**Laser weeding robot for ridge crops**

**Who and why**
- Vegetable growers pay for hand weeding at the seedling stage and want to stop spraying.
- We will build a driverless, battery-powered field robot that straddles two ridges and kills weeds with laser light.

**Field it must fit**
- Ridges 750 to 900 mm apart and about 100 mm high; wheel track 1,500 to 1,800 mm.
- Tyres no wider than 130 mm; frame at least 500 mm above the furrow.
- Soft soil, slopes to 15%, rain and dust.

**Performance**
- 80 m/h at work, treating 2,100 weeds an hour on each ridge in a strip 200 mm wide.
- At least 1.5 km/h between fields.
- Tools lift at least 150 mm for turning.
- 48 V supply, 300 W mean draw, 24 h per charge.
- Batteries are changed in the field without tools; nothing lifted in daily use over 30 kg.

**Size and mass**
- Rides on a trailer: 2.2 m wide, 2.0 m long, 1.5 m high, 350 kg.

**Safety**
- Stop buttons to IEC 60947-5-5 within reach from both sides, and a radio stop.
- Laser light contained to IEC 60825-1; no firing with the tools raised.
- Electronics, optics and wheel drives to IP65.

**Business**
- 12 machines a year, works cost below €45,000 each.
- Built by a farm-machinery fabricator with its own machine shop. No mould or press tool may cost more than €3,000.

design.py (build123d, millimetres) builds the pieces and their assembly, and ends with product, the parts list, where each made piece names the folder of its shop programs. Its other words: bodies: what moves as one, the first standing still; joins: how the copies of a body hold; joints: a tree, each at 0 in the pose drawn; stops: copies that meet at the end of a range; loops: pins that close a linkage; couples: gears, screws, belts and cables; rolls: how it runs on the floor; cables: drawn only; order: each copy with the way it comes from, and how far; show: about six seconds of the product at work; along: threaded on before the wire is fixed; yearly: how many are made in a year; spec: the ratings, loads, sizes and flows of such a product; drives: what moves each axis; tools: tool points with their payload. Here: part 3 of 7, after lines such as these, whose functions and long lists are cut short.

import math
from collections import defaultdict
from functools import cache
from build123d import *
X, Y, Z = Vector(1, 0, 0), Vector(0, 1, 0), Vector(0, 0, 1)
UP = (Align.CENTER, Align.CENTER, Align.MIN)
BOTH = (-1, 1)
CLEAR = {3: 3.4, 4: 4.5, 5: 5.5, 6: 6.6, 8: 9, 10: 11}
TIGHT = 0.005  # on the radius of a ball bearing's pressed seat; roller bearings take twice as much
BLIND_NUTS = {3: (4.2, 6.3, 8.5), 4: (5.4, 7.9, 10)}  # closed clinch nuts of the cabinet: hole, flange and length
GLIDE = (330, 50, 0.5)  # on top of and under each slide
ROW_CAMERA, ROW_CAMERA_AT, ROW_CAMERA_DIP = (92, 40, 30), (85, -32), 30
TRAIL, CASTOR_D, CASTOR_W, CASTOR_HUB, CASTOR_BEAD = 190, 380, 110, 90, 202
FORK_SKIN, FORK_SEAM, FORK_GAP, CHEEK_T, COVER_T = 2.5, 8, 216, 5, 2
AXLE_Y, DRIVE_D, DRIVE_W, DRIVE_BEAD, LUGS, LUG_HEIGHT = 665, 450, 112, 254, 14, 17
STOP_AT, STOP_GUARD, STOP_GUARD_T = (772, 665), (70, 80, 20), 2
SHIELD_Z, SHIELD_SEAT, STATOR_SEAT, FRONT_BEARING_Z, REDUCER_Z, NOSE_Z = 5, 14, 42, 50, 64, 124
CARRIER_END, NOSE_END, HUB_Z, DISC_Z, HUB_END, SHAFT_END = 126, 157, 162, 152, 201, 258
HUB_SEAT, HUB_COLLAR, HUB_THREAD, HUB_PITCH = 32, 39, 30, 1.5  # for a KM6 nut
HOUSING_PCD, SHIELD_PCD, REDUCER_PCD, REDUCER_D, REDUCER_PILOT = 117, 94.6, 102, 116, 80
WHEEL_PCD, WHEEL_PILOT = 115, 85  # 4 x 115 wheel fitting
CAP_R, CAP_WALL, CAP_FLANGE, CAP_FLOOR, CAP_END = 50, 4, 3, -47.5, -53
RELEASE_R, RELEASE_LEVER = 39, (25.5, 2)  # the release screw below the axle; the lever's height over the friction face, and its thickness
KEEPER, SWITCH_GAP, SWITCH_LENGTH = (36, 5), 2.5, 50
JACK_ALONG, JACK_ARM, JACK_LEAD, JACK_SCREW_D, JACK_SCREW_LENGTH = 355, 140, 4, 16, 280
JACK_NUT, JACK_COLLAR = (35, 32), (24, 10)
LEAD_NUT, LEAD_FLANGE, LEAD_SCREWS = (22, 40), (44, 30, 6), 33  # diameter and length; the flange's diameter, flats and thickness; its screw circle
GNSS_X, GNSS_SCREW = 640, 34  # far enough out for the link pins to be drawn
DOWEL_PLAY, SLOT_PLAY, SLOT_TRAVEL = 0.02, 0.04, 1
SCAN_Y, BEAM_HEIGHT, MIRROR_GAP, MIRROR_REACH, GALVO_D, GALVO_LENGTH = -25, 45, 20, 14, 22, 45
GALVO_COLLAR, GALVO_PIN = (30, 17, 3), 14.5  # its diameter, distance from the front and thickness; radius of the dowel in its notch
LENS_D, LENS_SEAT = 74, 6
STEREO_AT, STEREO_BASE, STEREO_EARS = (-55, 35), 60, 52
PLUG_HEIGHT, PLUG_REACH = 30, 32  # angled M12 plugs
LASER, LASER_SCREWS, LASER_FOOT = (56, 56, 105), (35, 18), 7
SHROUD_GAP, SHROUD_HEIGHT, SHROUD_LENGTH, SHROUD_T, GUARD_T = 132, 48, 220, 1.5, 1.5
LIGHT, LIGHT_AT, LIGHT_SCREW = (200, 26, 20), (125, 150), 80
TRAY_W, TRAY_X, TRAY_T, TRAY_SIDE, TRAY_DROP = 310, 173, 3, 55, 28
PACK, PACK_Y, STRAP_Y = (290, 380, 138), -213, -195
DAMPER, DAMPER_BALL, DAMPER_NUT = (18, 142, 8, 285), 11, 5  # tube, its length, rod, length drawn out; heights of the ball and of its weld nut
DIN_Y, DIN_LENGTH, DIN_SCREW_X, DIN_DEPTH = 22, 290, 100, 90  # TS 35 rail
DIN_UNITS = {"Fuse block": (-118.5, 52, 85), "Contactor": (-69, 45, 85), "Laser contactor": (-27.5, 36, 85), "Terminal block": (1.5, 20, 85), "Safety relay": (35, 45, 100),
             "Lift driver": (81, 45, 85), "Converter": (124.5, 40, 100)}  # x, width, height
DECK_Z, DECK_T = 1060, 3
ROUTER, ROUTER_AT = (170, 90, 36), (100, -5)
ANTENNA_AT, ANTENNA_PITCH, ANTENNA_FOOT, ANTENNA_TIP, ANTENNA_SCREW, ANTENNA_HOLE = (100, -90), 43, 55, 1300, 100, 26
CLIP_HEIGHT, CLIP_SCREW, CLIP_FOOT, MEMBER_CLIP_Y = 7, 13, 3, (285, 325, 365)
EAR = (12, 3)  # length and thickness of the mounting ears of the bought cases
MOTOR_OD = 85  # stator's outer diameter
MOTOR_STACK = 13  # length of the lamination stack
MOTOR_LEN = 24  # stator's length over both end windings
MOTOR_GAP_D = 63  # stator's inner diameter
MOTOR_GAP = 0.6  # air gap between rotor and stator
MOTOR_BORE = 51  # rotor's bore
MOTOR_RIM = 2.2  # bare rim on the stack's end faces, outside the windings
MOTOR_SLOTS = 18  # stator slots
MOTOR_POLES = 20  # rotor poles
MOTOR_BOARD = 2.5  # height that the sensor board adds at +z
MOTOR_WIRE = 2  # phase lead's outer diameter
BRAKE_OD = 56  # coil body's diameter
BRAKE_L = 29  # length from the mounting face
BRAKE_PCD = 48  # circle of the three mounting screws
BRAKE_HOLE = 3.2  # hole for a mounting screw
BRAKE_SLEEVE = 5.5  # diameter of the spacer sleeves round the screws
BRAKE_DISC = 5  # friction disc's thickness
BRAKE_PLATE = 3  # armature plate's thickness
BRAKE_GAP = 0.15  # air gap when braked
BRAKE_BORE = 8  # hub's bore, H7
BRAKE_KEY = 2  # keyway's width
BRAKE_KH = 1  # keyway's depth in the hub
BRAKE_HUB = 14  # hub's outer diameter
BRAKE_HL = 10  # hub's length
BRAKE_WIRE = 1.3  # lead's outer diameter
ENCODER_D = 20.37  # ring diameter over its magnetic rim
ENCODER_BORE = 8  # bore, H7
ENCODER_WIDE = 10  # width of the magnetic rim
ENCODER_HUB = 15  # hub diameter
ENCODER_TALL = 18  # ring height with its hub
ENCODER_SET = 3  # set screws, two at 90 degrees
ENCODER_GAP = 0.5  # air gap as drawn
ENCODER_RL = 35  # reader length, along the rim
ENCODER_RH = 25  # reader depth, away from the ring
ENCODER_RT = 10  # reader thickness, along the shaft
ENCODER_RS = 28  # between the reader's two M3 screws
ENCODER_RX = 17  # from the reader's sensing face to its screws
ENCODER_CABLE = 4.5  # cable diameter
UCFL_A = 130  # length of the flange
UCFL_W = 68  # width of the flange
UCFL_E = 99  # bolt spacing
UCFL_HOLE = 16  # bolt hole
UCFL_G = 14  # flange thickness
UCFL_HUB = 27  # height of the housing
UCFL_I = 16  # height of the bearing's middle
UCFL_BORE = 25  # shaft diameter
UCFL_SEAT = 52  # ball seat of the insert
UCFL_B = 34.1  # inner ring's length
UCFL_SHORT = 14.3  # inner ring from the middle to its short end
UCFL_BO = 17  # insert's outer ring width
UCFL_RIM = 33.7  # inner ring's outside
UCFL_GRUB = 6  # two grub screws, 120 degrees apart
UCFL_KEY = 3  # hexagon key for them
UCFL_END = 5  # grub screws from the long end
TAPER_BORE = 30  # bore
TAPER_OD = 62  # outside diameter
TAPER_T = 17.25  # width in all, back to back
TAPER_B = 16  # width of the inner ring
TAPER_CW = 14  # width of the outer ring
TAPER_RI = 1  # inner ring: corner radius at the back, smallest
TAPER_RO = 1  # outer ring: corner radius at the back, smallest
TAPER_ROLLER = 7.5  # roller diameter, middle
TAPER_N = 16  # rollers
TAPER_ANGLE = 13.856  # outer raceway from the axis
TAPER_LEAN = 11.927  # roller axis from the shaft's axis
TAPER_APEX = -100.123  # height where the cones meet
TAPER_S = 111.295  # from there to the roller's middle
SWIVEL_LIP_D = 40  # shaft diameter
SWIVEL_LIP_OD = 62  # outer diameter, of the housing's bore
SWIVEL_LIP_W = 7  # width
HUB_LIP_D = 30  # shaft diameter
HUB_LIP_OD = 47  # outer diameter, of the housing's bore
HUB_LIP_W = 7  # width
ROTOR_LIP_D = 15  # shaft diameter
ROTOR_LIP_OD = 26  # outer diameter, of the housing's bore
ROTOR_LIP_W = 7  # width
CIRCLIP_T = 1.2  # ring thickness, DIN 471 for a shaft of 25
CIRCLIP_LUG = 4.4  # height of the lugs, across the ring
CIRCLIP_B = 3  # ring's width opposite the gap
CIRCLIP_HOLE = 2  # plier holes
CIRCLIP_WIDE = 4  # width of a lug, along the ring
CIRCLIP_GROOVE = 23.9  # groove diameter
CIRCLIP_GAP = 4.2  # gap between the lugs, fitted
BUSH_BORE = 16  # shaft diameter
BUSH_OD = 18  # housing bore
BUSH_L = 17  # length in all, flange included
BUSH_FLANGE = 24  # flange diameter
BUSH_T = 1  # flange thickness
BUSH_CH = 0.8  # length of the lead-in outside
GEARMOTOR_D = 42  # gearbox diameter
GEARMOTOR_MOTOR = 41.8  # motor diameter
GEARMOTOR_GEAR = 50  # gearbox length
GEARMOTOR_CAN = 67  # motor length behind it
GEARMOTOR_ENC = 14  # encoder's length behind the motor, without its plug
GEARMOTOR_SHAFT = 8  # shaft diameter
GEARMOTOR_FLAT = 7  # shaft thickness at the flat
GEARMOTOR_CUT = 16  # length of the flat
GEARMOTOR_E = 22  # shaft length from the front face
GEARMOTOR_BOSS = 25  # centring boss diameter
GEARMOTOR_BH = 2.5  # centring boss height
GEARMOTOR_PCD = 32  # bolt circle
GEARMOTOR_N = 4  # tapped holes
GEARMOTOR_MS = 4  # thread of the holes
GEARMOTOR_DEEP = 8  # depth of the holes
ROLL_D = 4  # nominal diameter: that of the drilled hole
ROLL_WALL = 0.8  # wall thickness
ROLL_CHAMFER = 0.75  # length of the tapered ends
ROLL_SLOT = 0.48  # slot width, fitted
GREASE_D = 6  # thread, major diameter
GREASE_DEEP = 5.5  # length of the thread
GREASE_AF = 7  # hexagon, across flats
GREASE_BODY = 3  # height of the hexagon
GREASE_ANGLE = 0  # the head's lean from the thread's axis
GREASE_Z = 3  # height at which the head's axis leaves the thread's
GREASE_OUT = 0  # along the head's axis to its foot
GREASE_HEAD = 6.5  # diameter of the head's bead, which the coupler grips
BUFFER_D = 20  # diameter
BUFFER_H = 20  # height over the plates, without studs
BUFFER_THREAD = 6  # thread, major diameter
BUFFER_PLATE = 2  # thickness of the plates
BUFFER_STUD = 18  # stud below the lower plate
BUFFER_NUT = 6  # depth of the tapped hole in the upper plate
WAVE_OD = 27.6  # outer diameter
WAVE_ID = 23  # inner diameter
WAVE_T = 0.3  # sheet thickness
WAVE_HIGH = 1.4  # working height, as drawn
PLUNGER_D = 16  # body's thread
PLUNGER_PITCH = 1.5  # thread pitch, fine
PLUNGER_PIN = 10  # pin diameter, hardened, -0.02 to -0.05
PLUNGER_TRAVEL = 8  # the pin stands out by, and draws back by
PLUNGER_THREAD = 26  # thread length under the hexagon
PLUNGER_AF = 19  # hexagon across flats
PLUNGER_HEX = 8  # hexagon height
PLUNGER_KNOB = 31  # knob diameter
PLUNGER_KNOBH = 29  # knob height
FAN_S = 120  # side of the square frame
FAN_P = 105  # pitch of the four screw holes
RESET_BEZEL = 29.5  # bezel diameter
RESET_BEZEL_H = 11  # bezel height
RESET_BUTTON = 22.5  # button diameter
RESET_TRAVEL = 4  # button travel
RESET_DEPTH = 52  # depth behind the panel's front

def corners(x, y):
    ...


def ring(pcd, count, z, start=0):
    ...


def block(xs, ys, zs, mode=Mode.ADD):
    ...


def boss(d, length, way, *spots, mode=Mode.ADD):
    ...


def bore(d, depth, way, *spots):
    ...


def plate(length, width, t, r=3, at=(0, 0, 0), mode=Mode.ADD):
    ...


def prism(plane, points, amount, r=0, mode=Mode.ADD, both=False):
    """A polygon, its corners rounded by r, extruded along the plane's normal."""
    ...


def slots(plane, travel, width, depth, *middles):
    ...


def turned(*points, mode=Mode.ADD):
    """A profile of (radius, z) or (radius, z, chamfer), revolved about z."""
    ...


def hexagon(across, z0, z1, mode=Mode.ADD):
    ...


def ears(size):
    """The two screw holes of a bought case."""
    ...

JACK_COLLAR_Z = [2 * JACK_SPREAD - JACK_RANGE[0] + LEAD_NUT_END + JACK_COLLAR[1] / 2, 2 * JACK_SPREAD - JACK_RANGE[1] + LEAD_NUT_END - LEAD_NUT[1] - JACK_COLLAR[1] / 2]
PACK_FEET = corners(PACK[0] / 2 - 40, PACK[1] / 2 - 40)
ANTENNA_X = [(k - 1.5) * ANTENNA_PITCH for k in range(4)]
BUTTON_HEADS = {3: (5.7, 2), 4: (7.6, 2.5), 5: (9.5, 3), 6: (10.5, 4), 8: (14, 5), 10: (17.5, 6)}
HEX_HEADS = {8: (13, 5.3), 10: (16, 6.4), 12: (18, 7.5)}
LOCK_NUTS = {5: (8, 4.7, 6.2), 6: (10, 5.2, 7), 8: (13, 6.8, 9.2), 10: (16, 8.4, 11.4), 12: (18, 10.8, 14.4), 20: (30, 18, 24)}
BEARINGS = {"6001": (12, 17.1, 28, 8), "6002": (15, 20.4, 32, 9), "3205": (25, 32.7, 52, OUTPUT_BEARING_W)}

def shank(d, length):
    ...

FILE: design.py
@cache
def make_button_screw(d, length):
    head, key = BUTTON_HEADS[d]
    with BuildPart() as screw:
        shank(d, length)
        with BuildSketch(Plane.XZ):
            with BuildLine():
                Polyline((0.36 * d, 0.55 * d), (0, 0.55 * d), (0, 0), (head / 2, 0), (head / 2, 0.08 * d))
                RadiusArc((head / 2, 0.08 * d), (0.36 * d, 0.55 * d), -d)
            make_face()
        revolve(axis=Axis.Z)
        hexagon(key, 0.22 * d, 0.55 * d, Mode.SUBTRACT)
    return screw.part


@cache
def make_countersunk_screw(d, length):
    with BuildPart() as screw:
        shank(d, length)
        turned((0, 0), (0, -0.62 * d), (d / 2, -0.62 * d), (1.12 * d, 0))
        hexagon(0.6 * d, -0.4 * d, 0, Mode.SUBTRACT)
    return screw.part


@cache
def make_hex_bolt(d, length):
    with BuildPart() as bolt:
        shank(d, length)
        hexagon(HEX_HEADS[d][0], 0, HEX_HEADS[d][1])
    return bolt.part


@cache
def make_set_screw(d, length):
    with BuildPart() as screw:
        shank(d, length)
        hexagon(d / 2, -d / 2, 0, Mode.SUBTRACT)
    return screw.part


@cache
def make_lock_nut(d):
    across, body, height = LOCK_NUTS[d]
    with BuildPart() as nut:
        hexagon(across, 0, body)
        turned((0, body), (0.47 * across, body), (0.4 * across, height), (0, height))
        bore(d, height, Z, (0, 0))
    return nut.part


@cache
def make_shaft_nut():
    with BuildPart() as nut:
        turned((HUB_THREAD / 2, 0), (19, 0), (22.5, 2), (22.5, 7, 0.5), (HUB_THREAD / 2, 7))
        with PolarLocations(22.5, 4):
            Box(4, 5, 7, align=UP, mode=Mode.SUBTRACT)
    return nut.part


@cache
def make_glide_strip():
    with BuildPart() as strip:
        plate(*GLIDE, r=0)
    return strip.part


@cache
def make_washer(inside, outside, t):
    with BuildPart() as washer:
        turned((inside / 2, 0), (outside / 2, 0), (outside / 2, t), (inside / 2, t))
    return washer.part


@cache
def make_clinch_nut(d, neck, outside):
    with BuildPart() as nut:
        turned((d / 2, -0.9), (neck / 2, -0.9), (neck / 2, 0), (outside / 2, 0), (outside / 2, 2), (d / 2, 2))
    return nut.part


@cache
def make_blind_nut(d):
    neck, outside, length = BLIND_NUTS[d]
    with BuildPart() as nut:
        add(make_clinch_nut(d, neck, outside))
        turned((d / 2, 2), (neck / 2 + 0.3, 2), (neck / 2 + 0.3, length, 0.5), (0, length), (0, length - 1.5), (d / 2, length - 1.5))
    return nut.part


@cache
def make_standoff(d, across, length, stud):
    """Tapped at the top, with a stud below."""
    with BuildPart() as standoff:
        hexagon(across, 0, length)
        bore(d, min(2.4 * d, length - 2), -Z, (0, 0, length))
        shank(d, stud)
    return standoff.part


@cache
def make_round(d, length):
    with BuildPart() as piece:
        turned((0, 0), (d / 2, 0, 0.3), (d / 2, length, 0.3), (0, length))
    return piece.part


@cache
def make_key(w, h, length):
    with BuildPart() as key:
        with BuildSketch():
            SlotOverall(length, w)
        extrude(amount=h)
    return key.part


@cache
def make_inner_ring(size):
    inside, race, _, width = BEARINGS[size]
    with BuildPart() as inner:
        turned((inside / 2, 0, 0.3), (race / 2, 0), (race / 2, width), (inside / 2, width, 0.3))
    return inner.part


@cache
def make_outer_ring(size):
    _, race, outside, width = BEARINGS[size]
    rim = (race + 3 * outside) / 8 - 1
    with BuildPart() as outer:
        turned((race / 2 + 0.05, 0.3), (rim, 0.3), (rim, 0), (outside / 2, 0, 0.3), (outside / 2, width, 0.3), (rim, width), (rim, width - 0.3), (race / 2 + 0.05, width - 0.3))
    return outer.part


@cache
def make_o_ring(inside, cord):
    with BuildPart() as seal:
        Torus((inside + cord) / 2, cord / 2)
    return seal.part


@cache
def make_gland():
    with BuildPart() as gland:
        turned((5, -8), (8, -8), (8, 0), (7.6, 0), (7.6, 5.5), (10.6, 5.5), (10.6, 19), (7.6, 25), (5, 25))
        hexagon(19, 0, 3.5)
        bore(10, 5, Z, (0, 0))
    return gland.part


@cache
def make_panel_nut(d, across, t):
    with BuildPart() as nut:
        hexagon(across, 0, t)
        bore(d, t, Z, (0, 0))
    return nut.part


@cache
def make_grommet(panel):
    with BuildPart() as grommet:
        turned((6, 2.5, 0.6), (6, -panel - 3, 0.6), (9, -panel - 3), (10.8, -panel - 0.5), (10.8, -panel), (10, -panel), (10, 0), (12.5, 0), (12.5, 2.5, 1))
    return grommet.part


@cache
def make_cable_seal():
    """Drawn as the cable stretches it."""
    with BuildPart() as seal:
        turned((2.5, 2), (2.5, -CAP_WALL - 2.2), (4.5, -CAP_WALL - 2.2), (5.7, -CAP_WALL - 0.4), (5, -CAP_WALL - 0.4), (5, 0), (6.5, 0), (6.5, 2, 1))
    return seal.part


@cache
def make_cable_clip(d):
    """The cable runs along x."""
    with BuildPart() as clip:
        boss(d + 3, 10, X, (-5, 0, CLIP_HEIGHT))
        block((-5, 5), (-2, CLIP_SCREW + 5), (0, CLIP_FOOT))
        block((-5, 5), (-2, 2), (0, CLIP_HEIGHT))
        bore(d + 0.2, 10, X, (-5, 0, CLIP_HEIGHT))
        bore(CLEAR[4], CLIP_FOOT, Z, (0, CLIP_SCREW))
    return clip.part


@cache
def make_grease_cap():
    r = TAPER_OD / 2 + 0.02
    with BuildPart() as cap:
        turned((r, -8, 0.4), (r, 0), (r + 2, 0), (r + 2, 2), (23, 2), (23, 30, 3), (0, 30), (0, 29), (22, 29, 2.6), (22, 1), (r - 1, 1), (r - 1, -8))
    return cap.part


@cache
def make_tube_plug(section):
    """Its ribs, which are larger than the tube and grip it, are drawn as a smooth skirt"""
    w, h, wall = section
    with BuildPart() as plug:
        plate(w, h, 5, r=2 * wall)
        chamfer(plug.edges().group_by(Axis.Z)[-1], 1.5)
        plate(w - 2 * wall, h - 2 * wall, -16, r=wall)
        plate(w - 2 * wall - 5, h - 2 * wall - 5, -16, r=1, mode=Mode.SUBTRACT)
    return plug.part


def rim_barrel(bead, width):
    r, w = bead / 2, width / 2
    turned((r - 2.5, -w - 2.5), (r + 11, -w - 2.5), (r + 11, -w), (r, -w), (r, w), (r + 11, w), (r + 11, w + 2.5), (r - 2.5, w + 2.5))


def tyre_section(bead, outside, width, rim_width, shoulder, wall=0, mode=Mode.ADD):
    """A tyre's carcass about z; with a wall, the air inside it."""
    r, top, w, seat = bead / 2, outside / 2 - wall, width / 2 - wall, rim_width / 2 - wall
    with BuildSketch(Plane.XZ) as section:
        Polygon((r, -seat), (r + 12, -seat), (r + 30, -w), (top, -w), (top, w), (r + 30, w), (r + 12, seat), (r, seat), align=None)
        fillet(section.vertices().group_by(Axis.X)[-1], shoulder - wall)
        fillet(section.vertices().group_by(Axis.X)[2], 22)
    revolve(section.sketch, axis=Axis.Z, mode=mode)


@cache
def make_castor_rim():
    half = CASTOR_HUB / 2 - 1
    with BuildPart() as rim:
        rim_barrel(CASTOR_BEAD, 76)
        turned((23.5, -half), (26, -half), (26, -16), (45, -14), (62, -2), (CASTOR_BEAD / 2 - 1, -2), (CASTOR_BEAD / 2 - 1, 2), (62, 2), (45, 14), (26, 16), (26, half), (23.5, half))
        bore(18, 4, Z, *ring(156, 4, -2, 45))
        boss(13, 16, Z, *ring(156, 4, -8))  # the bolts of its two halves
        boss(8, 30, Vector(-0.5, -0.2, -1).normalized(), (92, 37, -8))  # valve
    return rim.part


@cache
def make_castor_bearings():
    half = CASTOR_HUB / 2
    with BuildPart() as bearings:
        turned((10, 0), (12.5, 0), (12.5, half - 15), (23.5, half - 15), (23.5, half - 1), (13.5, half - 1), (13.5, half), (10, half))
        mirror(about=Plane.XY)
    return bearings.part


@cache
def make_castor_tyre():
    with BuildPart() as tyre:
        tyre_section(CASTOR_BEAD, CASTOR_D, CASTOR_W, 76, 48)
        tyre_section(CASTOR_BEAD, CASTOR_D, CASTOR_W, 76, 48, 8, Mode.SUBTRACT)
        for z, drop in ((-30, 6), (-18, 1.3), (-6, 0), (6, 0), (18, 1.3), (30, 6)):  # ribbed tread
            turned((CASTOR_D / 2 - drop - 2.5, z - 1.2), (CASTOR_D / 2 + 1, z - 1.2), (CASTOR_D / 2 + 1, z + 1.2), (CASTOR_D / 2 - drop - 2.5, z + 1.2), mode=Mode.SUBTRACT)
    return tyre.part


@cache
def make_drive_rim():
    face = DISC_Z - FORK_GAP / 2
    with BuildPart() as rim:
        rim_barrel(DRIVE_BEAD, 76)
        turned((WHEEL_PILOT / 2, face), (78, face), (DRIVE_BEAD / 2 - 1, 14), (DRIVE_BEAD / 2 - 1, 19), (79, face + 4), (WHEEL_PILOT / 2, face + 4))
        bore(CLEAR[10], 4, Z, *ring(WHEEL_PCD, 4, face, 45))
        boss(8, 26, Vector(-0.7, 0, 1).normalized(), (DRIVE_BEAD / 2 - 4, 0, 22))  # valve
    return rim.part


@cache
def make_drive_tyre():
    """Tractor tread: two rows of staggered bars in a chevron."""
    carcass = DRIVE_D - 2 * LUG_HEIGHT
    with BuildPart() as bar:
        with Locations(Pos(DRIVE_D / 2 - 25, 0, 28) * Rot(38, 0, 0)):
            Box(60, 19, 90)
        tyre_section(DRIVE_BEAD, DRIVE_D, DRIVE_W, 76, 26, mode=Mode.INTERSECT)
    bars = [bar.part.rotate(Axis.Z, 360 * k / LUGS) for k in range(LUGS)]
    with BuildPart() as tyre:
        tyre_section(DRIVE_BEAD, carcass, DRIVE_W - 6, 76, 38)
        add(bars + [b.mirror(Plane.XY).rotate(Axis.Z, 180 / LUGS) for b in bars])
        tyre_section(DRIVE_BEAD, carcass, DRIVE_W - 6, 76, 38, 8, Mode.SUBTRACT)
    return tyre.part


@cache
def make_reducer_ring():
    """The ring gear of both stages; the teeth of the bought reducer are drawn as smooth faces"""
    pilot = REDUCER_PILOT / 2
    with BuildPart() as gear:
        turned((pilot, REDUCER_Z), (REDUCER_D / 2, REDUCER_Z, 0.5), (REDUCER_D / 2, NOSE_Z, 0.5), (pilot, NOSE_Z), (pilot, NOSE_Z - 3), (45, NOSE_Z - 3), (45, REDUCER_Z + 18), (pilot, REDUCER_Z + 18))
        bore(CLEAR[5], NOSE_Z - REDUCER_Z, Z, *ring(REDUCER_PCD, 6, REDUCER_Z))
    return gear.part


@cache
def make_reducer_sun():
    with BuildPart() as sun:
        turned((7, 67, 0.3), (12, 67), (12, 87), (5, 87), (5, 96), (0, 96), (0, 84), (7, 84))
        block((-2.5, 2.5), (0, 9.3), (67, 84), Mode.SUBTRACT)
    return sun.part


@cache
def make_reducer_carrier():
    with BuildPart() as carrier:
        turned((0, 96.2), (44.8, 96.2), (44.8, NOSE_Z - 3.2), (20, NOSE_Z - 3.2), (20, CARRIER_END - 1), (16.6, CARRIER_END - 1), (16.6, CARRIER_END), (12.5, CARRIER_END, 0.3), (12.5, 99.5), (0, 99.5))
        boss(39.7, 9, Z, *ring(50, 3, 87.4))  # first-stage planets
        block((-4, 4), (-15.8, 15.8), (99.5, CARRIER_END), Mode.SUBTRACT)
    return carrier.part


@cache
def make_case(size, fins=0):
    """A boxed electronic unit on a base with two ears."""
    length, width, height = size
    with BuildPart() as case:
        plate(length, width, height, r=4)
        chamfer(case.edges().group_by(Axis.Z)[-1], 1.5)
        plate(length + 2 * EAR[0], min(width, 60) - 10, EAR[1])
        bore(CLEAR[4], EAR[1], Z, *ears(size))
        if fins:
            with Locations((0, 0, height)), GridLocations(0, (width - 12) / fins, 1, fins):
                Box(length, (width - 12) / fins - 3, 10, mode=Mode.SUBTRACT)
    return case.part


@cache
def make_router():
    with BuildPart() as router:
        add(make_case(ROUTER))
        boss(6.35, 8, -Y, *[(x, -ROUTER[1] / 2, ROUTER[2] - 12) for x in ANTENNA_X])  # SMA sockets
    return router.part


@cache
def make_antenna(d):
    length = ANTENNA_TIP - DECK_Z - ANTENNA_FOOT
    with BuildPart() as antenna:
        turned((0, -10), (5, -10, 0.5), (5, 0), (11, 0), (11, 66), (d / 2, 74), (d / 2, length, d / 5), (0, length))
    return antenna.part


@cache
def make_satellite_antenna():
    with BuildPart() as antenna:
        plate(82, 36, 3, r=8)
        turned((0, 3), (17, 3), (17, 26), (27, 32), (27, 66, 8), (0, 66))
        bore(CLEAR[4], 3, Z, *[(s * GNSS_SCREW, 0) for s in BOTH])
    return antenna.part


@cache
def make_row_camera():
    with BuildPart() as camera:
        Box(*ROW_CAMERA)
        fillet(camera.edges().filter_by(Axis.X), 5)
        bore(14, 1.5, -Y, *[(x, ROW_CAMERA[1] / 2, 0) for x in (-28, 0, 28)])
        for s in BOTH:
            bore(4, 8, X * -s, *[(s * ROW_CAMERA[0] / 2, k * 10, 0) for k in BOTH])
    return camera.part


@cache
def make_stereo_camera():
    with BuildPart() as camera:
        plate(38, 92, 42, r=4)
        plate(20, 2 * STEREO_EARS + 12, 3)
        boss(20, 7, -Z, *[(0, s * STEREO_BASE / 2) for s in BOTH])
        bore(CLEAR[4], 3, Z, *[(0, s * STEREO_EARS) for s in BOTH])
    return camera.part


@cache
def make_laser():
    """The beam leaves along z; its foot is ordered with a dowel hole and a slot."""
    with BuildPart() as laser:
        plate(LASER[0], LASER[1], LASER[2] - 15)
        plate(2 * LASER_SCREWS[0] + 12, LASER[1], LASER_FOOT)
        boss(24, LASER[2], Z, (0, 0))
        bore(12, 2, -Z, (0, 0, LASER[2]))
        bore(CLEAR[4], LASER_FOOT, Z, *corners(*LASER_SCREWS))
        bore(5 + DOWEL_PLAY, LASER_FOOT, Z, (-LASER_SCREWS[0], 0))
        slots(Plane.XY, SLOT_TRAVEL, 5 + SLOT_PLAY, LASER_FOOT, (LASER_SCREWS[0], 0))
    return laser.part


@cache
def make_galvanometer():
    """The short mirror's middle is the origin; the body lies along +z."""
    r, collar, seat = GALVO_D / 2 - 0.02, GALVO_COLLAR[0] / 2, MIRROR_REACH + GALVO_COLLAR[1]
    back, tail = seat + GALVO_COLLAR[2], MIRROR_REACH + GALVO_LENGTH
    with BuildPart() as galvo:
        turned((2.03, MIRROR_REACH), (r, MIRROR_REACH, 1), (r, seat), (collar, seat), (collar, back), (r, back), (r, tail, 1), (0, tail),
               (0, MIRROR_REACH + 32.1), (4.2, MIRROR_REACH + 32.1), (4.2, MIRROR_REACH + 7.9), (2.03, MIRROR_REACH + 7.9))
        slots(Plane.XY.offset(seat).rotated((0, 0, 45)), 2, 3.02, GALVO_COLLAR[2], (GALVO_PIN + 0.8, 0))
    return galvo.part


@cache
def make_scan_mirror(more=0):
    """Rotor and mirror; the bright face lies on x = 0 and looks along +x."""
    with BuildPart() as rotor:
        turned((0, 7), (2, 7), (2, MIRROR_REACH + 8), (4, MIRROR_REACH + 8), (4, MIRROR_REACH + 32), (0, MIRROR_REACH + 32))
        prism(Plane.YZ.offset(-1.5), [(-6, -10 - 2 * more), (6, -10 - 2 * more), (6, 10), (-6, 10)], 1.5, r=3)
    return rotor.part


@cache
def make_scan_lens():
    r = LENS_D / 2
    with BuildPart() as lens:
        turned((0, 1), (r - 4, 1), (r - 4, 0), (r - 0.05, 0, 0.5), (r - 0.05, 12, 0.5), (r - 4, 12), (r - 4, 10), (0, 10))
    return lens.part


@cache
def make_fan_guard():
    with BuildPart() as guard:
        with BuildSketch():
            for r in range(FAN_S // 2 - 2, 8, -7):
                Circle(r)
                Circle(r - GUARD_T, mode=Mode.SUBTRACT)
            for s in BOTH:
                Rectangle(FAN_P * math.sqrt(2), 3, rotation=45 * s)
            with Locations(*corners(FAN_P / 2, FAN_P / 2)):
                Circle(4.5)
                Circle(CLEAR[4] / 2, mode=Mode.SUBTRACT)
        extrude(amount=GUARD_T)
    return guard.part


@cache
def make_light_bar():
    with BuildPart() as light:
        plate(LIGHT[0], LIGHT[1], -LIGHT[2], r=2)
        plate(LIGHT[0] - 12, LIGHT[1] - 8, 1, at=(0, 0, -LIGHT[2]), mode=Mode.SUBTRACT)
        bore(4, 9, -Z, *[(s * LIGHT_SCREW, 0) for s in BOTH])
    return light.part


@cache
def make_battery():
    with BuildPart() as pack:
        plate(*PACK, r=14)
        chamfer(pack.edges().group_by(Axis.Z)[-1], 4)
        boss(20, 3, -Z, *PACK_FEET)
        for s in BOTH:  # hand grips
            plate(120, 34, -25, r=10, at=(0, s * (PACK[1] / 2 - 34), PACK[2]), mode=Mode.SUBTRACT)
            block((-60, 60), (s * (PACK[1] / 2 - 28), s * (PACK[1] / 2 - 16)), (PACK[2] - 6, PACK[2]))
        plate(36, 50, 24, r=4, at=(0, 60, PACK[2]))  # the cable's keyed plug, drawn as part of the pack
    return pack.part


@cache
def make_lashing_strap():
    """Drawn tight round tray and pack; the tray's underside is z = 0."""
    top = TRAY_T + PACK[2]
    half = [(TRAY_W / 2 - 3.5, 0), (TRAY_W / 2, 3.5), (TRAY_W / 2, TRAY_SIDE), (PACK[0] / 2, top - 4), (PACK[0] / 2 - 4, top)]
    loop = half + [(-x, z) for x, z in half[::-1]]
    with BuildPart() as strap:
        with BuildSketch(Plane.XZ):
            Polygon(*loop, align=None)
            offset(amount=1.5, kind=Kind.INTERSECTION)
            Polygon(*loop, align=None, mode=Mode.SUBTRACT)
        extrude(amount=12.5, both=True)
        plate(42, 32, 10, r=4, at=(105, 0, top))  # cam buckle
    return strap.part


@cache
def make_din_rail():
    half = [(13.5, 0), (13.5, 6.5), (17.5, 6.5), (17.5, 7.5), (12.5, 7.5), (12.5, 1)]
    with BuildPart() as rail:
        prism(Plane.YZ, half + [(-y, z) for y, z in half[::-1]], DIN_LENGTH / 2, both=True)
        bore(CLEAR[4], 1, Z, *[(s * DIN_SCREW_X, 0) for s in BOTH])
    return rail.part


@cache
def make_din_unit(name):
    """A unit that snaps on an EN 60715 rail, with a row of terminals on each shoulder."""
    _, width, height = DIN_UNITS[name]
    half = [(17.6, 7.5), (17.6, 6.45), (17, 6.45), (17.8, 3), (19, 3), (19, 16), (20.5, 16), (20.5, 3), (DIN_DEPTH / 2, 3), (DIN_DEPTH / 2, height - 6), (24, height - 6), (24, height)]
    with BuildPart() as unit:
        prism(Plane.YZ, half + [(-y, z) for y, z in half[::-1]], width / 2, both=True)
        bore(5, 2, -Z, *[(k * width / 3.2, s * 39, height - 6) for s in BOTH for k in (-1, 0, 1)])
    return unit.part


@cache
def make_main_switch():
    """Its body lies behind the panel, whose back is z = 0."""
    with BuildPart() as switch:
        plate(46, 46, -42, r=6)
        boss(22, 14, Z, (0, 0))
    return switch.part


@cache
def make_main_switch_knob():
    with BuildPart() as knob:
        turned((11, 9), (21, 9), (21, 20, 2), (0, 20), (0, 14), (11, 14))
        plate(16, 54, 20, r=6, at=(0, 0, 16))
    return knob.part


@cache
def make_jack_screw():
    with BuildPart() as screw:
        turned((0, -36), (5.99, -36, 0.5), (5.99, -19), (6 + TIGHT, -18), (6 + TIGHT, -10), (JACK_SCREW_D / 2, -10), (JACK_SCREW_D / 2, JACK_SCREW_LENGTH, 2), (0, JACK_SCREW_LENGTH))
        bore(ROLL_D, JACK_SCREW_D, X, *[(-JACK_SCREW_D / 2, 0, z) for z in (-28, *JACK_COLLAR_Z)])
    return screw.part


@cache
def make_lead_nut():
    """Its flange stands on z = 0."""
    (d, length), (flange, flats, t), r = LEAD_NUT, LEAD_FLANGE, JACK_SCREW_D / 2
    with BuildPart() as nut:
        turned((r, t - length), (d / 2 - 0.02, t - length, 0.5), (d / 2 - 0.02, 0), (flange / 2, 0), (flange / 2, t, 0.5), (r, t))
        block((-flange, flange), (-flats / 2, flats / 2), (-length, t), Mode.INTERSECT)
        bore(CLEAR[4], t, Z, *ring(LEAD_SCREWS, 2, 0))
        bore(3, d / 2, Y, (0, -d / 2, -JACK_NUT[1] / 2))  # grease hole
    return nut.part


@cache
def make_ball_stud():
    with BuildPart() as stud:
        shank(6, 9)
        hexagon(8, 0, 3.8)
        boss(5.4, DAMPER_BALL, Z, (0, 0))
        with Locations((0, 0, DAMPER_BALL)):
            Sphere(5)
    return stud.part


def ball_socket():
    """Round a ball at the origin, whose stud comes from -z; its shank runs 20 along x."""
    turned((0, -3), (8, -3), (8, 7, 1.5), (0, 7))
    boss(10, 13.6, X, (6.4, 0, 0))
    Sphere(5.1, mode=Mode.SUBTRACT)

@cache
def make_damper_tube():
    d, length, rod, _ = DAMPER
    with BuildPart() as cylinder:
        ball_socket()
        boss(d, length, X, (20, 0, 0))
        bore(rod + 0.2, length - 6, X, (26, 0, 0))
    return cylinder.part


@cache
def make_damper_rod():
    with BuildPart() as rod:
        ball_socket()
        boss(DAMPER[2], DAMPER[1] - 5, X, (20, 0, 0))
    return rod.part


@cache
def make_motor_boot():
    """Its collar is 5% under the gearbox's size, and is stretched over it; the cable leaves along +x."""
    r, can = GEARMOTOR_D / 2, -GEARMOTOR_GEAR - GEARMOTOR_CAN
    end = can - GEARMOTOR_ENC - 7.5
    with BuildPart() as boot:
        turned((r - 1.1, -30), (r + 2.5, -30), (r + 2.5, -45), (r + 1.8, -46), (r + 1.8, can - 2), (r, can - 5), (r, end - 1.5, 1), (0, end - 1.5), (0, end), (r - 1.5, end), (r - 1.5, can - 4), (r + 0.3, can - 1), (r + 0.3, -46), (r - 1.1, -45))
        bore(6, r + 2, X, (0, 0, end + 4))
    return boot.part


@cache
def make_limit_switch():
    """Its sensing face is z = 0."""
    with BuildPart() as switch:
        turned((0, 0), (6, 0, 0.5), (6, 8 - SWITCH_LENGTH), (5, 8 - SWITCH_LENGTH), (5, -SWITCH_LENGTH, 1.5), (0, -SWITCH_LENGTH))
    return switch.part


@cache
def make_service_socket():
    with BuildPart() as socket:
        turned((0, -19), (5, -19), (5, -15), (8, -15, 0.6), (8, 4), (8.5, 4), (8.5, 18, 2), (0, 18))
        hexagon(19, 0, 4)
    return socket.part


@cache
def make_module_socket():
    """IEC 61076-2 M12, on an M16 x 1.5 thread."""
    with BuildPart() as socket:
        turned((0, -15), (5, -15), (5, -10), (8, -10, 0.6), (8, 4), (6, 4), (6, 14, 0.5), (0, 14))
        hexagon(19, 0, 4)
    return socket.part


@cache
def make_module_plug():
    """Screwed on its socket; the cable leaves along -y."""
    with BuildPart() as plug:
        turned((6, 4), (8.5, 4, 0.5), (8.5, 18, 0.5), (7.5, 18), (7.5, PLUG_HEIGHT + 9, 2), (0, PLUG_HEIGHT + 9), (0, 15), (6, 15))
        boss(13, PLUG_REACH, -Y, (0, 0, PLUG_HEIGHT))
    return plug.part


@cache
def make_breather(d):
    """A membrane under its cap lets air through and keeps water out; it is drawn solid"""
    with BuildPart() as vent:
        turned((0, -10), (d / 2, -10, 0.6), (d / 2, 4), (d / 2 + 1, 4), (d / 2 + 1, 8, 1.5), (0, 8))
        hexagon(d + 4, 0, 4)
    return vent.part


@cache
def make_reset_barrel():
    with BuildPart() as barrel:
        turned((0, -18), (11, -18), (11, 0), (RESET_BEZEL / 2, 0), (RESET_BEZEL / 2, RESET_BEZEL_H, 2), (RESET_BUTTON / 2 + 0.15, RESET_BEZEL_H), (RESET_BUTTON / 2 + 0.15, 1), (0, 1))
    return barrel.part


@cache
def make_reset_button():
    with BuildPart() as button:
        turned((0, 1 + RESET_TRAVEL), (RESET_BUTTON / 2, 1 + RESET_TRAVEL), (RESET_BUTTON / 2, RESET_BEZEL_H, 0.8), (0, RESET_BEZEL_H))
    return button.part


@cache
def make_reset_contacts():
    with BuildPart() as contacts:
        plate(40, 30, -10, r=2, at=(0, 0, -14))  # clips on the barrel
        bore(22.1, 4, -Z, (0, 0, -14))
        block((-19, 19), (-4.8, 4.8), (-RESET_DEPTH, -24))
        bore(6.6, 2, Z, *[(s * 14, 0, -RESET_DEPTH) for s in BOTH])  # terminals
    return contacts.part


@cache
def make_stop_guard():
    w, h, deep = STOP_GUARD
    with BuildPart() as guard:
        plate(w, h, deep, r=12)
        plate(w - 2 * STOP_GUARD_T, h - 2 * STOP_GUARD_T, deep, r=10, at=(0, 0, STOP_GUARD_T), mode=Mode.SUBTRACT)
        bore(22.3, STOP_GUARD_T, Z, (0, 0))
    return guard.part


@cache
def make_motor_stack():
    with BuildPart() as stack:
        with Locations((0, 0, MOTOR_STACK / 2)):
            Cylinder(MOTOR_OD / 2, MOTOR_STACK)
            Cylinder(MOTOR_GAP_D / 2, MOTOR_STACK, mode=Mode.SUBTRACT)
        with Locations((0, 0, MOTOR_STACK / 2)):
            with PolarLocations(MOTOR_GAP_D / 2, MOTOR_SLOTS):
                Box(2.4, 1.2, MOTOR_STACK, mode=Mode.SUBTRACT)  # slot mouths between the teeth
    return stack.part


@cache
def make_motor_windings():
    tall = (MOTOR_LEN - MOTOR_STACK) / 2
    outer, inner = MOTOR_OD / 2 - MOTOR_RIM, MOTOR_GAP_D / 2 + 1.3
    with BuildPart() as windings:
        for z in (-tall / 2, MOTOR_STACK + tall / 2):
            with Locations((0, 0, z)):
                Cylinder(outer, tall)
                Cylinder(inner, tall, mode=Mode.SUBTRACT)
        ends = windings.edges().filter_by(GeomType.CIRCLE).group_by(Axis.Z)
        chamfer(ends[0] + ends[-1], tall * 0.3)
        for z in (-tall, MOTOR_STACK + tall):
            with Locations((0, 0, z)):
                with PolarLocations((outer + inner) / 2, MOTOR_SLOTS):
                    Box(outer - inner + 2, 0.5 + MOTOR_OD / 150, tall * 1.5, mode=Mode.SUBTRACT)  # between the coils
    return windings.part


@cache
def make_motor_rotor():
    outer = MOTOR_GAP_D / 2 - MOTOR_GAP
    with BuildPart() as rotor:
        with Locations((0, 0, MOTOR_STACK / 2)):
            Cylinder(outer, MOTOR_STACK + 4)  # the magnets stand 2 mm out at each end
            Cylinder(MOTOR_BORE / 2, MOTOR_STACK + 4, mode=Mode.SUBTRACT)
            with PolarLocations(outer, MOTOR_POLES):
                Box((outer - MOTOR_BORE / 2) * 1.1, 0.5, MOTOR_STACK + 4, mode=Mode.SUBTRACT)  # between the magnets
    return rotor.part


@cache
def make_motor_leads():
    top = (MOTOR_LEN + MOTOR_STACK) / 2
    mid = (MOTOR_OD / 2 - MOTOR_RIM + MOTOR_GAP_D / 2 + 1.3) / 2
    with BuildPart() as leads:
        for k in (-1, 0, 1):  # three phases; the first 15 mm of about 300
            with Locations(Location((0, 0, 0), (0, 0, 180 + (k + 0.5) * 360 / MOTOR_SLOTS)) * Location((mid, 0, top + 7.5))):
                Cylinder(MOTOR_WIRE / 2, 15)
        with BuildPart(mode=Mode.ADD):
            with Locations((0, 0, top + 0.6)):
                Cylinder(mid + 2, 1.2)
                Cylinder(MOTOR_GAP_D / 2 + 0.4, 1.2, mode=Mode.SUBTRACT)
                Box(MOTOR_OD, MOTOR_OD, 9, align=(Align.MAX, Align.CENTER, Align.CENTER), mode=Mode.SUBTRACT)
            for k in (-1, 0, 1):  # the sensors reach down beside the magnets' ends, 120 electrical degrees apart
                with Locations(Location((0, 0, 0), (0, 0, k * 240 / MOTOR_POLES)) * Location((MOTOR_GAP_D / 2 + 0.65, 0, MOTOR_STACK + 0.2))):
                    Box(1, 2.8, top + 0.8 - MOTOR_STACK, align=(Align.CENTER, Align.CENTER, Align.MIN))
            for k in (-2, -1, 0, 1, 2):
                with Locations((mid, k * 1.4, top + MOTOR_BOARD / 2)):
                    Box(1.2, 1.2, MOTOR_BOARD)  # pads of the five thin sensor leads
    return leads.part


def brake_posts(d, low, high):
    """Upright round bars where the three screws pass."""
    with BuildPart() as bars:
        with Locations(*[(BRAKE_PCD / 2 * math.cos(math.radians(a)), BRAKE_PCD / 2 * math.sin(math.radians(a)), (low + high) / 2) for a in (90, 210, 330)]):
            Cylinder(d / 2, high - low)
    return bars.part


@cache
def make_brake_body():
    low = BRAKE_DISC + BRAKE_PLATE + BRAKE_GAP
    with BuildPart() as body:
        with Locations((0, 0, (low + BRAKE_L) / 2)):
            Cylinder(BRAKE_OD / 2, BRAKE_L - low)
        chamfer(body.edges().group_by(Axis.Z)[-1], 0.01 * BRAKE_OD)
        with Locations((0, 0, BRAKE_L)):
            Cylinder(BRAKE_PCD * 0.36, 1.6, mode=Mode.SUBTRACT)  # shallow recess on the back
        add(brake_posts(BRAKE_SLEEVE, 0, low + 1))
        with Locations((0, 0, BRAKE_L / 2)):
            Cylinder(BRAKE_HUB / 2 + 0.5, BRAKE_L, mode=Mode.SUBTRACT)
        add(brake_posts(BRAKE_HOLE, 0, BRAKE_L), mode=Mode.SUBTRACT)
        for s in BOTH:
            bore(RELEASE_LEVER[1], 3, X * -s, (s * BRAKE_OD / 2, 0, RELEASE_LEVER[0] + RELEASE_LEVER[1] / 2))  # the hand release pivots here
        with Locations((0, -BRAKE_OD / 2, low + 0.3 * (BRAKE_L - low))):
            Box(2 * BRAKE_WIRE + 1, 6, BRAKE_WIRE + 1, mode=Mode.SUBTRACT)  # where the leads come out
    return body.part


@cache
def make_brake_lever():
    """The hand release's yoke; its two pull rods to the armature are left out"""
    (z, t), r = RELEASE_LEVER, BRAKE_OD / 2 + 0.5
    with BuildPart() as lever:
        boss(2 * r + 9, t, Z, (0, 0, z))
        block((-2 * r, 2 * r), (-2 * r, -4), (z, z + t), Mode.SUBTRACT)
        block((-6, 6), (0, RELEASE_R + 4), (z, z + t))
        bore(2 * r, t, Z, (0, 0, z))
        for s in BOTH:
            boss(t - 0.04, 4, X * -s, (s * (r + 1), 0, z + t / 2))
    return lever.part


@cache
def make_brake_plate():
    low = BRAKE_DISC
    with BuildPart() as plate:
        with Locations((0, 0, low + BRAKE_PLATE / 2)):
            Cylinder(BRAKE_OD / 2 - 0.5, BRAKE_PLATE)
            Cylinder(BRAKE_HUB / 2 + 0.5, BRAKE_PLATE, mode=Mode.SUBTRACT)
        add(brake_posts(BRAKE_SLEEVE + 0.4, low, low + BRAKE_PLATE), mode=Mode.SUBTRACT)  # it slides on the sleeves
    return plate.part


@cache
def make_brake_rotor():
    with BuildPart() as rotor:
        with Locations((0, 0, BRAKE_DISC / 2)):
            Cylinder((BRAKE_PCD - BRAKE_SLEEVE) / 2 - 1, BRAKE_DISC)
        with Locations((0, 0, BRAKE_HL / 2)):
            Cylinder(BRAKE_HUB / 2, BRAKE_HL)
            Cylinder(BRAKE_BORE / 2, BRAKE_HL, mode=Mode.SUBTRACT)
            Box(BRAKE_KEY, BRAKE_BORE / 2 + BRAKE_KH, BRAKE_HL, align=(Align.CENTER, Align.MIN, Align.CENTER), mode=Mode.SUBTRACT)
    return rotor.part


@cache
def make_encoder_reader():
    face = ENCODER_D / 2 + ENCODER_GAP
    with BuildPart() as reader:
        with Locations((face, 0, 0)):
            Box(ENCODER_RH, ENCODER_RL, ENCODER_RT, align=(Align.MIN, Align.CENTER, Align.MIN))
        fillet(reader.edges().filter_by(Axis.Z), 1.5)
        chamfer(reader.faces().sort_by(Axis.Z)[-1].edges(), 0.5)
        for wide, deep in ((3.4, ENCODER_RT), (5.8, 3.2)):  # slots for M3 socket heads, to set the air gap
            with BuildSketch(Plane.XY.offset(ENCODER_RT)):
                with Locations((face + ENCODER_RX, -ENCODER_RS / 2), (face + ENCODER_RX, ENCODER_RS / 2)):
                    SlotCenterToCenter(2, wide)
            extrude(amount=-deep, mode=Mode.SUBTRACT)
        with Locations(Location((face + ENCODER_RH, 0, ENCODER_RT / 2), (0, 90, 0))):
            Cylinder(ENCODER_CABLE / 2 + 1.2, 4, align=(Align.CENTER, Align.CENTER, Align.MIN))  # the cable's sleeve
        with Locations((face + 4, 0, ENCODER_RT)):
            Cylinder(1, 0.6, mode=Mode.SUBTRACT)  # marks the sensing point
    return reader.part


@cache
def make_encoder_ring():
    up = (Align.CENTER, Align.CENTER, Align.MIN)
    with BuildPart() as ring:
        Cylinder(ENCODER_D / 2, ENCODER_WIDE, align=up)
        for z in (0, ENCODER_WIDE - 0.4):  # the edges of the magnetic rim, 1.5 mm thick
            with BuildSketch(Plane.XY.offset(z)):
                Circle(ENCODER_D / 2 - 1.5)
                Circle(ENCODER_D / 2 - 1.8, mode=Mode.SUBTRACT)
            extrude(amount=0.4, mode=Mode.SUBTRACT)
        Cylinder(ENCODER_HUB / 2, ENCODER_TALL, align=up)
        chamfer(ring.edges().group_by(Axis.Z)[-1], 0.5)
        Cylinder(ENCODER_BORE / 2, ENCODER_TALL, align=up, mode=Mode.SUBTRACT)
        for turn in (0, 90):
            with Locations(Location((0, 0, ENCODER_WIDE + 4), (-turn, 90 - turn, 0))):
                Cylinder(ENCODER_SET / 2, ENCODER_HUB, align=up, mode=Mode.SUBTRACT)
    return ring.part


@cache
def make_ucfl_housing():
    with BuildPart() as housing:
        with BuildSketch():
            Circle(UCFL_W / 2)
            with Locations((-UCFL_E / 2, 0), (UCFL_E / 2, 0)):
                Circle((UCFL_A - UCFL_E) / 2)
            make_hull()
        extrude(amount=UCFL_G)
        fillet(housing.edges().group_by(Axis.Z)[-1], 1.5)
        with Locations((0, 0, UCFL_G)):
            Cone(UCFL_W / 2 - 2, 0.46 * UCFL_W, UCFL_HUB - UCFL_G, align=(Align.CENTER, Align.CENTER, Align.MIN))
        with Locations(Pos(0, 0, (UCFL_G + UCFL_HUB) / 2 + 1) * Rot(0, 0, -50) * Rot(0, 90, 0)):  # the grease nipple
            Cylinder(3.5, UCFL_W / 2 + 4, align=(Align.CENTER, Align.CENTER, Align.MIN))
            Cylinder(2.2, UCFL_W / 2 + 8, align=(Align.CENTER, Align.CENTER, Align.MIN))
        with Locations((0, 0, UCFL_I)):
            Sphere(UCFL_SEAT / 2 + 0.05, mode=Mode.SUBTRACT)  # the insert swivels in this seat
        with Locations((0, 0, UCFL_I / 2)):
            Box(UCFL_SEAT + 0.1, UCFL_BO + 0.6, UCFL_I, mode=Mode.SUBTRACT)  # the insert goes in here, turned on edge
        Cylinder(0.43 * UCFL_W, 0.7 * UCFL_G, mode=Mode.SUBTRACT)  # the back is hollow
        with Locations((-UCFL_E / 2, 0), (UCFL_E / 2, 0)):
            Cylinder(UCFL_HOLE / 2, 3 * UCFL_G, mode=Mode.SUBTRACT)
    return housing.part


@cache
def make_ucfl_outer_ring():
    with BuildPart() as ring:
        Sphere(UCFL_SEAT / 2)
        Cylinder(UCFL_SEAT, UCFL_BO, mode=Mode.INTERSECT)
        Cylinder(UCFL_RIM / 2 + 0.05, UCFL_BO, mode=Mode.SUBTRACT)
        with Locations((0, 0, -UCFL_BO / 2), (0, 0, UCFL_BO / 2)):
            Cylinder(0.2 * UCFL_RIM + 0.3 * UCFL_SEAT, 2.4, mode=Mode.SUBTRACT)  # the seals lie a little deep
    return Pos(0, 0, UCFL_I) * ring.part


@cache
def make_ucfl_inner_ring():
    with BuildPart() as ring:
        Cylinder(UCFL_RIM / 2, UCFL_B, align=(Align.CENTER, Align.CENTER, Align.MIN))
        chamfer(ring.edges().filter_by(GeomType.CIRCLE), 0.6)
        Cylinder(UCFL_BORE / 2, 3 * UCFL_B, mode=Mode.SUBTRACT)
        for turn in (-100, 20):
            side = Pos(0, 0, UCFL_B - UCFL_END) * Rot(0, 0, turn) * Pos(UCFL_RIM / 2, 0, 0) * Rot(0, 90, 0)
            with Locations(side):
                Cylinder(UCFL_GRUB / 2, 1.6, mode=Mode.SUBTRACT)  # a grub screw, just under the surface
            with BuildSketch(Plane(side)):
                RegularPolygon(UCFL_KEY / math.sqrt(3), 6)
            extrude(amount=-3, mode=Mode.SUBTRACT)
    return Pos(0, 0, UCFL_I - UCFL_SHORT) * ring.part


@cache
def make_taper_outer_ring():
    slope = math.tan(math.radians(TAPER_ANGLE))
    with BuildPart() as ring:
        Cylinder(TAPER_OD / 2, TAPER_CW, align=(Align.CENTER, Align.CENTER, Align.MIN))
        fillet(ring.edges().filter_by(GeomType.CIRCLE).sort_by(Axis.Z)[0], TAPER_RO)
        Cone(0.04 - TAPER_APEX * slope, 0.04 + (TAPER_CW - TAPER_APEX) * slope, TAPER_CW, align=(Align.CENTER, Align.CENTER, Align.MIN), mode=Mode.SUBTRACT)
    return ring.part


@cache
def make_taper_inner_ring():
    half = math.radians(TAPER_ANGLE - TAPER_LEAN)  # the roller's own taper
    slope = math.tan(math.radians(TAPER_LEAN) - half)
    long = 0.68 * TAPER_B
    low, high = TAPER_T - 0.87 * TAPER_B, TAPER_T - 0.19 * TAPER_B  # the raceway lies between two ribs
    r_low, r_high = (low - TAPER_APEX) * slope + 0.05, (high - TAPER_APEX) * slope + 0.05
    cage = (TAPER_BORE + TAPER_OD) / 4 + 0.2 * TAPER_ROLLER
    flare = 0.41 * TAPER_B * math.tan(math.radians(TAPER_LEAN))
    with BuildPart() as ring:
        with Locations((0, 0, (low + high) / 2)):
            Cone(cage - flare, cage + flare, 0.82 * TAPER_B)
            Cone(cage - flare - 0.12 * TAPER_ROLLER, cage + flare - 0.12 * TAPER_ROLLER, 0.82 * TAPER_B, mode=Mode.SUBTRACT)
        with Locations(*[Rot(0, 0, 360 * k / TAPER_N) * Pos(0, 0, TAPER_APEX) * Rot(0, TAPER_LEAN, 0) * Pos(0, 0, TAPER_S) for k in range(TAPER_N)]):
            Cone((TAPER_S - long / 2) * math.tan(half), (TAPER_S + long / 2) * math.tan(half), long)
        with BuildSketch(Plane.XZ):
            Polygon((TAPER_BORE / 2, TAPER_T - TAPER_B), (r_low + 0.12 * TAPER_ROLLER, TAPER_T - TAPER_B), (r_low + 0.12 * TAPER_ROLLER, low), (r_low, low), (r_high, high),
                    (r_high + 0.35 * TAPER_ROLLER, high), (r_high + 0.35 * TAPER_ROLLER, TAPER_T), (TAPER_BORE / 2, TAPER_T), align=None)
        revolve(axis=Axis.Z)
        fillet(ring.edges().filter_by(GeomType.CIRCLE).group_by(Axis.Z)[-1].sort_by(SortBy.RADIUS)[0], TAPER_RI)
    return ring.part


def lip_seal(shaft, outside, w):
    r, h = shaft / 2, (outside - shaft) / 2  # h is the room between shaft and housing
    ring = [(0.93, 0), (1, 0.1), (1, 0.9), (0.93, 1), (0.76, 1), (0.72, 0.95), (0.72, 0.28)]
    # the lip touches the shaft at 0.72 of the width: steep (45 deg) on the oil side, shallow (25 deg) on the air side
    lip = [(0.3, 0.28), (0.25, 0.42), (0.3, 0.56), (0.3, 0.76), (0.36, 0.8), (0.36, 0.88), (0.3, 0.95), (0.23, 0.95), (0, 0.72), (0.205, 0.28), (0.22, 0)]
    with BuildPart() as seal:
        with BuildSketch(Plane.XZ):
            with BuildLine():
                Polyline(*[(r + a * h, b * w) for a, b in ring], *[(r + a * w, b * w) for a, b in lip], close=True)
            make_face()
            with Locations((r + 0.34 * w, 0.66 * w)):
                Circle(0.07 * w)  # the garter spring, in its groove, a little to the air side of the edge
            with BuildLine():
                Polyline(*[(r + a * w, b * w) for a, b in [(0.25, 0.02), (0.25, 0.2), (0, 0.1), (0, 0.04)]], close=True)
            make_face()
        revolve(axis=Axis.Z)
    return seal.part


@cache
def make_swivel_lip_seal():
    return lip_seal(SWIVEL_LIP_D, SWIVEL_LIP_OD, SWIVEL_LIP_W)


@cache
def make_hub_lip_seal():
    return lip_seal(HUB_LIP_D, HUB_LIP_OD, HUB_LIP_W)


@cache
def make_rotor_lip_seal():
    return lip_seal(ROTOR_LIP_D, ROTOR_LIP_OD, ROTOR_LIP_W)


@cache
def make_circlip():
    """Drawn sprung into its groove; it thins toward its lugs."""
    r, eye = CIRCLIP_GROOVE / 2, (CIRCLIP_GAP + CIRCLIP_WIDE) / 2
    drop = math.sqrt((r + CIRCLIP_LUG - CIRCLIP_HOLE) ** 2 - eye**2)
    with BuildPart() as clip:
        with BuildSketch() as outline:
            with Locations((0, 0.2 * CIRCLIP_B)):
                Circle(r + 0.8 * CIRCLIP_B)
            with Locations(*[(s * eye, -0.6 * r) for s in BOTH]):
                Rectangle(CIRCLIP_WIDE, r + CIRCLIP_LUG, align=(Align.CENTER, Align.MAX))
            Circle(r + CIRCLIP_LUG, mode=Mode.INTERSECT)
            Circle(r, mode=Mode.SUBTRACT)
            Rectangle(CIRCLIP_GAP, r + 2 * CIRCLIP_LUG, align=(Align.CENTER, Align.MAX), mode=Mode.SUBTRACT)
            fillet(outline.vertices(), 0.15 * CIRCLIP_B)
            with Locations(*[(s * eye, -drop) for s in BOTH]):
                Circle(CIRCLIP_HOLE / 2, mode=Mode.SUBTRACT)
        extrude(amount=CIRCLIP_T)
    return clip.part


@cache
def make_link_bush():
    with BuildPart() as bush:
        with Locations((0, 0, BUSH_T - BUSH_L)):
            Cylinder(BUSH_OD / 2, BUSH_L, align=(Align.CENTER, Align.CENTER, Align.MIN))
        chamfer(bush.edges().filter_by(GeomType.CIRCLE).sort_by(Axis.Z)[0], BUSH_CH, BUSH_CH * math.tan(math.radians(30)), reference=bush.faces().filter_by(GeomType.CYLINDER)[0])
        Cylinder(BUSH_FLANGE / 2, BUSH_T, align=(Align.CENTER, Align.CENTER, Align.MIN))
        Cylinder(BUSH_BORE / 2, 3 * BUSH_L, mode=Mode.SUBTRACT)
        rims = bush.edges().filter_by(GeomType.CIRCLE)
        chamfer(rims.group_by(Axis.Z)[-1].sort_by(SortBy.RADIUS)[0], 0.3 * BUSH_T)
        fillet(rims.group_by(Axis.Z)[-1].sort_by(SortBy.RADIUS)[-1], 0.2 * BUSH_T)
    return bush.part


@cache
def make_gearmotor_gearbox():
    with BuildPart() as box:
        with Locations((0, 0, -GEARMOTOR_GEAR / 2)):
            Cylinder(GEARMOTOR_D / 2, GEARMOTOR_GEAR)
        chamfer(box.edges(), 0.4)
        with BuildSketch(Plane.XY.offset(-GEARMOTOR_DEEP - 1), Plane.XY.offset(2 - GEARMOTOR_GEAR)):
            Circle(GEARMOTOR_D / 2)
            Circle(GEARMOTOR_D / 2 - 0.4, mode=Mode.SUBTRACT)
        extrude(amount=0.5, mode=Mode.SUBTRACT)  # joints of front cover, ring gear and motor flange
        with Locations((0, 0, GEARMOTOR_BH / 2)):
            Cylinder(GEARMOTOR_BOSS / 2, GEARMOTOR_BH)
        with PolarLocations(GEARMOTOR_PCD / 2, GEARMOTOR_N, 45):
            Cylinder(GEARMOTOR_MS / 2, 2 * GEARMOTOR_DEEP, mode=Mode.SUBTRACT)
        Cylinder(GEARMOTOR_SHAFT / 2 + 0.1, 2 * GEARMOTOR_DEEP, mode=Mode.SUBTRACT)
    return box.part


@cache
def make_gearmotor_motor():
    end = -GEARMOTOR_GEAR - GEARMOTOR_CAN
    with BuildPart() as motor:
        with Locations((0, 0, end + GEARMOTOR_CAN / 2)):
            Cylinder(GEARMOTOR_MOTOR / 2, GEARMOTOR_CAN)
        fillet(motor.edges().group_by(Axis.Z)[0], GEARMOTOR_MOTOR * 0.03)
        with Locations((0, 0, end + GEARMOTOR_CAN * 0.45)):
            Cylinder(GEARMOTOR_MOTOR / 2 + 0.08, GEARMOTOR_CAN * 0.6)  # flux ring rolled round the can
        with Locations((0, 0, end - GEARMOTOR_ENC / 2)):
            Cylinder(GEARMOTOR_MOTOR * 0.45, GEARMOTOR_ENC)  # encoder under its cap
        with Locations((0, -GEARMOTOR_MOTOR * 0.2, end - GEARMOTOR_ENC - 2)):
            Box(15, 5, 5)  # six-way plug
        with Locations((0, -GEARMOTOR_MOTOR * 0.2, end - GEARMOTOR_ENC - 3)):
            Box(13, 3.6, 4, mode=Mode.SUBTRACT)
    return motor.part


@cache
def make_gearmotor_shaft():
    with BuildPart() as shaft:
        with Locations((0, 0, (GEARMOTOR_E - GEARMOTOR_DEEP) / 2)):
            Cylinder(GEARMOTOR_SHAFT / 2, GEARMOTOR_E + GEARMOTOR_DEEP)
        chamfer(shaft.edges().group_by(Axis.Z)[-1], 0.4)
        with Locations((GEARMOTOR_FLAT, 0, GEARMOTOR_E - GEARMOTOR_CUT / 2)):
            Box(GEARMOTOR_SHAFT, GEARMOTOR_SHAFT, GEARMOTOR_CUT, mode=Mode.SUBTRACT)  # the flat
    return shaft.part


@cache
def make_roll_pin(length):
    with BuildPart() as pin:
        with Locations((0, 0, -length / 2)):
            Cylinder(ROLL_D / 2, length)
            chamfer(pin.edges().filter_by(GeomType.CIRCLE), ROLL_CHAMFER, 0.5 * ROLL_WALL)
            Cylinder(ROLL_D / 2 - ROLL_WALL, length, mode=Mode.SUBTRACT)
        with Locations((0, -ROLL_D / 2, -length / 2)):
            Box(ROLL_SLOT, ROLL_D, length, mode=Mode.SUBTRACT)
    return pin.part


@cache
def make_grease_nipple():
    lean = math.radians(GREASE_ANGLE)
    along = (math.sin(lean), 0, math.cos(lean))
    with BuildPart() as nipple:
        Cylinder(GREASE_D / 2, GREASE_DEEP, align=(Align.CENTER, Align.CENTER, Align.MAX))
        chamfer(nipple.edges().group_by(Axis.Z)[0], 0.6)
        with BuildSketch():
            RegularPolygon(GREASE_AF / 2, 6, major_radius=False, rotation=30)  # a flat faces +x
        extrude(amount=GREASE_BODY)
        with BuildSketch(Plane(origin=(0, 0, GREASE_Z), x_dir=(along[2], 0, -along[0]), z_dir=(0, -1, 0))):  # half the head
            f = GREASE_OUT
            Polygon((0, 0), (3, 0), (3, f), (2.45, f + 1.4), (2.45, f + 2.8), (GREASE_HEAD / 2, f + 3.8), (GREASE_HEAD / 2, f + 4.9), (1.6, f + 7.5), (0, f + 7.5), align=None)
        revolve(axis=Axis((0, 0, GREASE_Z), along))
        with Locations(Plane(origin=(0, 0, GREASE_Z), x_dir=(along[2], 0, -along[0]), z_dir=along).offset(GREASE_OUT + 7.5)):
            Cylinder(1, 1, mode=Mode.SUBTRACT)
            with Locations((0, 0, -0.9)):
                Sphere(0.9)  # the ball that closes it
        with Locations((0, 0, -GREASE_DEEP)):
            Cylinder(1.25, GREASE_DEEP + GREASE_Z, align=(Align.CENTER, Align.CENTER, Align.MIN), mode=Mode.SUBTRACT)
    return nipple.part


@cache
def make_buffer_lower_plate():
    with BuildPart() as disc:
        boss(BUFFER_D - 0.6, BUFFER_PLATE, Z, (0, 0))
        shank(BUFFER_THREAD, BUFFER_STUD)
    return disc.part


@cache
def make_buffer_rubber_body():
    with BuildPart() as rubber:
        boss(BUFFER_D, BUFFER_H - 2 * BUFFER_PLATE, Z, (0, 0, BUFFER_PLATE))
        bore(9.4, BUFFER_NUT + 1, -Z, (0, 0, BUFFER_H))
    return rubber.part


@cache
def make_buffer_upper_plate():
    with BuildPart() as disc:
        boss(BUFFER_D - 0.6, BUFFER_PLATE, -Z, (0, 0, BUFFER_H))
        boss(9.4, BUFFER_NUT + 1, -Z, (0, 0, BUFFER_H))
        bore(BUFFER_THREAD, BUFFER_NUT, -Z, (0, 0, BUFFER_H))
    return disc.part


def wave_edge(radius):
    turns = [math.radians(10 * i) for i in range(36)]
    wave = (WAVE_HIGH - WAVE_T) / 2
    return Edge.make_spline([(radius * math.cos(a), radius * math.sin(a), wave + wave * math.cos(3 * a)) for a in turns], periodic=True)


@cache
def make_wave_washer():
    with BuildPart() as washer:
        sheet = Face.make_surface_from_curves(wave_edge(WAVE_ID / 2), wave_edge(WAVE_OD / 2))  # the waved underside
        extrude(sheet, amount=WAVE_T, dir=(0, 0, 1))
    return washer.part


@cache
def make_plunger_body():
    with BuildPart() as body:
        Cylinder(PLUNGER_D / 2, PLUNGER_THREAD, align=(Align.CENTER, Align.CENTER, Align.MAX))
        chamfer(body.edges().group_by(Axis.Z)[0], 0.6 * PLUNGER_PITCH)
        with BuildSketch():
            RegularPolygon(PLUNGER_AF / 2, 6, major_radius=False)
        extrude(amount=PLUNGER_HEX)
        Cylinder(PLUNGER_PIN / 2 + 0.03, 4 * PLUNGER_THREAD, mode=Mode.SUBTRACT)
    return body.part


@cache
def make_plunger_pin():
    low, r = PLUNGER_HEX + 0.3, PLUNGER_KNOB / 2  # the knob's underside
    with BuildPart() as plunger:
        with Locations((0, 0, -PLUNGER_THREAD - PLUNGER_TRAVEL)):
            Cylinder(PLUNGER_PIN / 2, PLUNGER_THREAD + PLUNGER_TRAVEL + low + 1, align=(Align.CENTER, Align.CENTER, Align.MIN))
        chamfer(plunger.edges().group_by(Axis.Z)[0], 0.08 * PLUNGER_PIN)
        with BuildSketch(Plane.XZ):
            with BuildLine():
                neck = Spline((0.62 * r, low), (0.94 * r, low + 0.55 * PLUNGER_KNOBH), tangents=((-0.1, 1), (1, 0.9)))
                rim = ThreePointArc(neck @ 1, (r, low + 0.65 * PLUNGER_KNOBH), (0.93 * r, low + 0.76 * PLUNGER_KNOBH))
                crown = Spline(rim @ 1, (0, low + PLUNGER_KNOBH), tangents=((-0.6, 0.5), (-1, 0)))
                Polyline(crown @ 1, (0, low), neck @ 0)
            make_face()
        revolve(axis=Axis.Z)
    return plunger.part
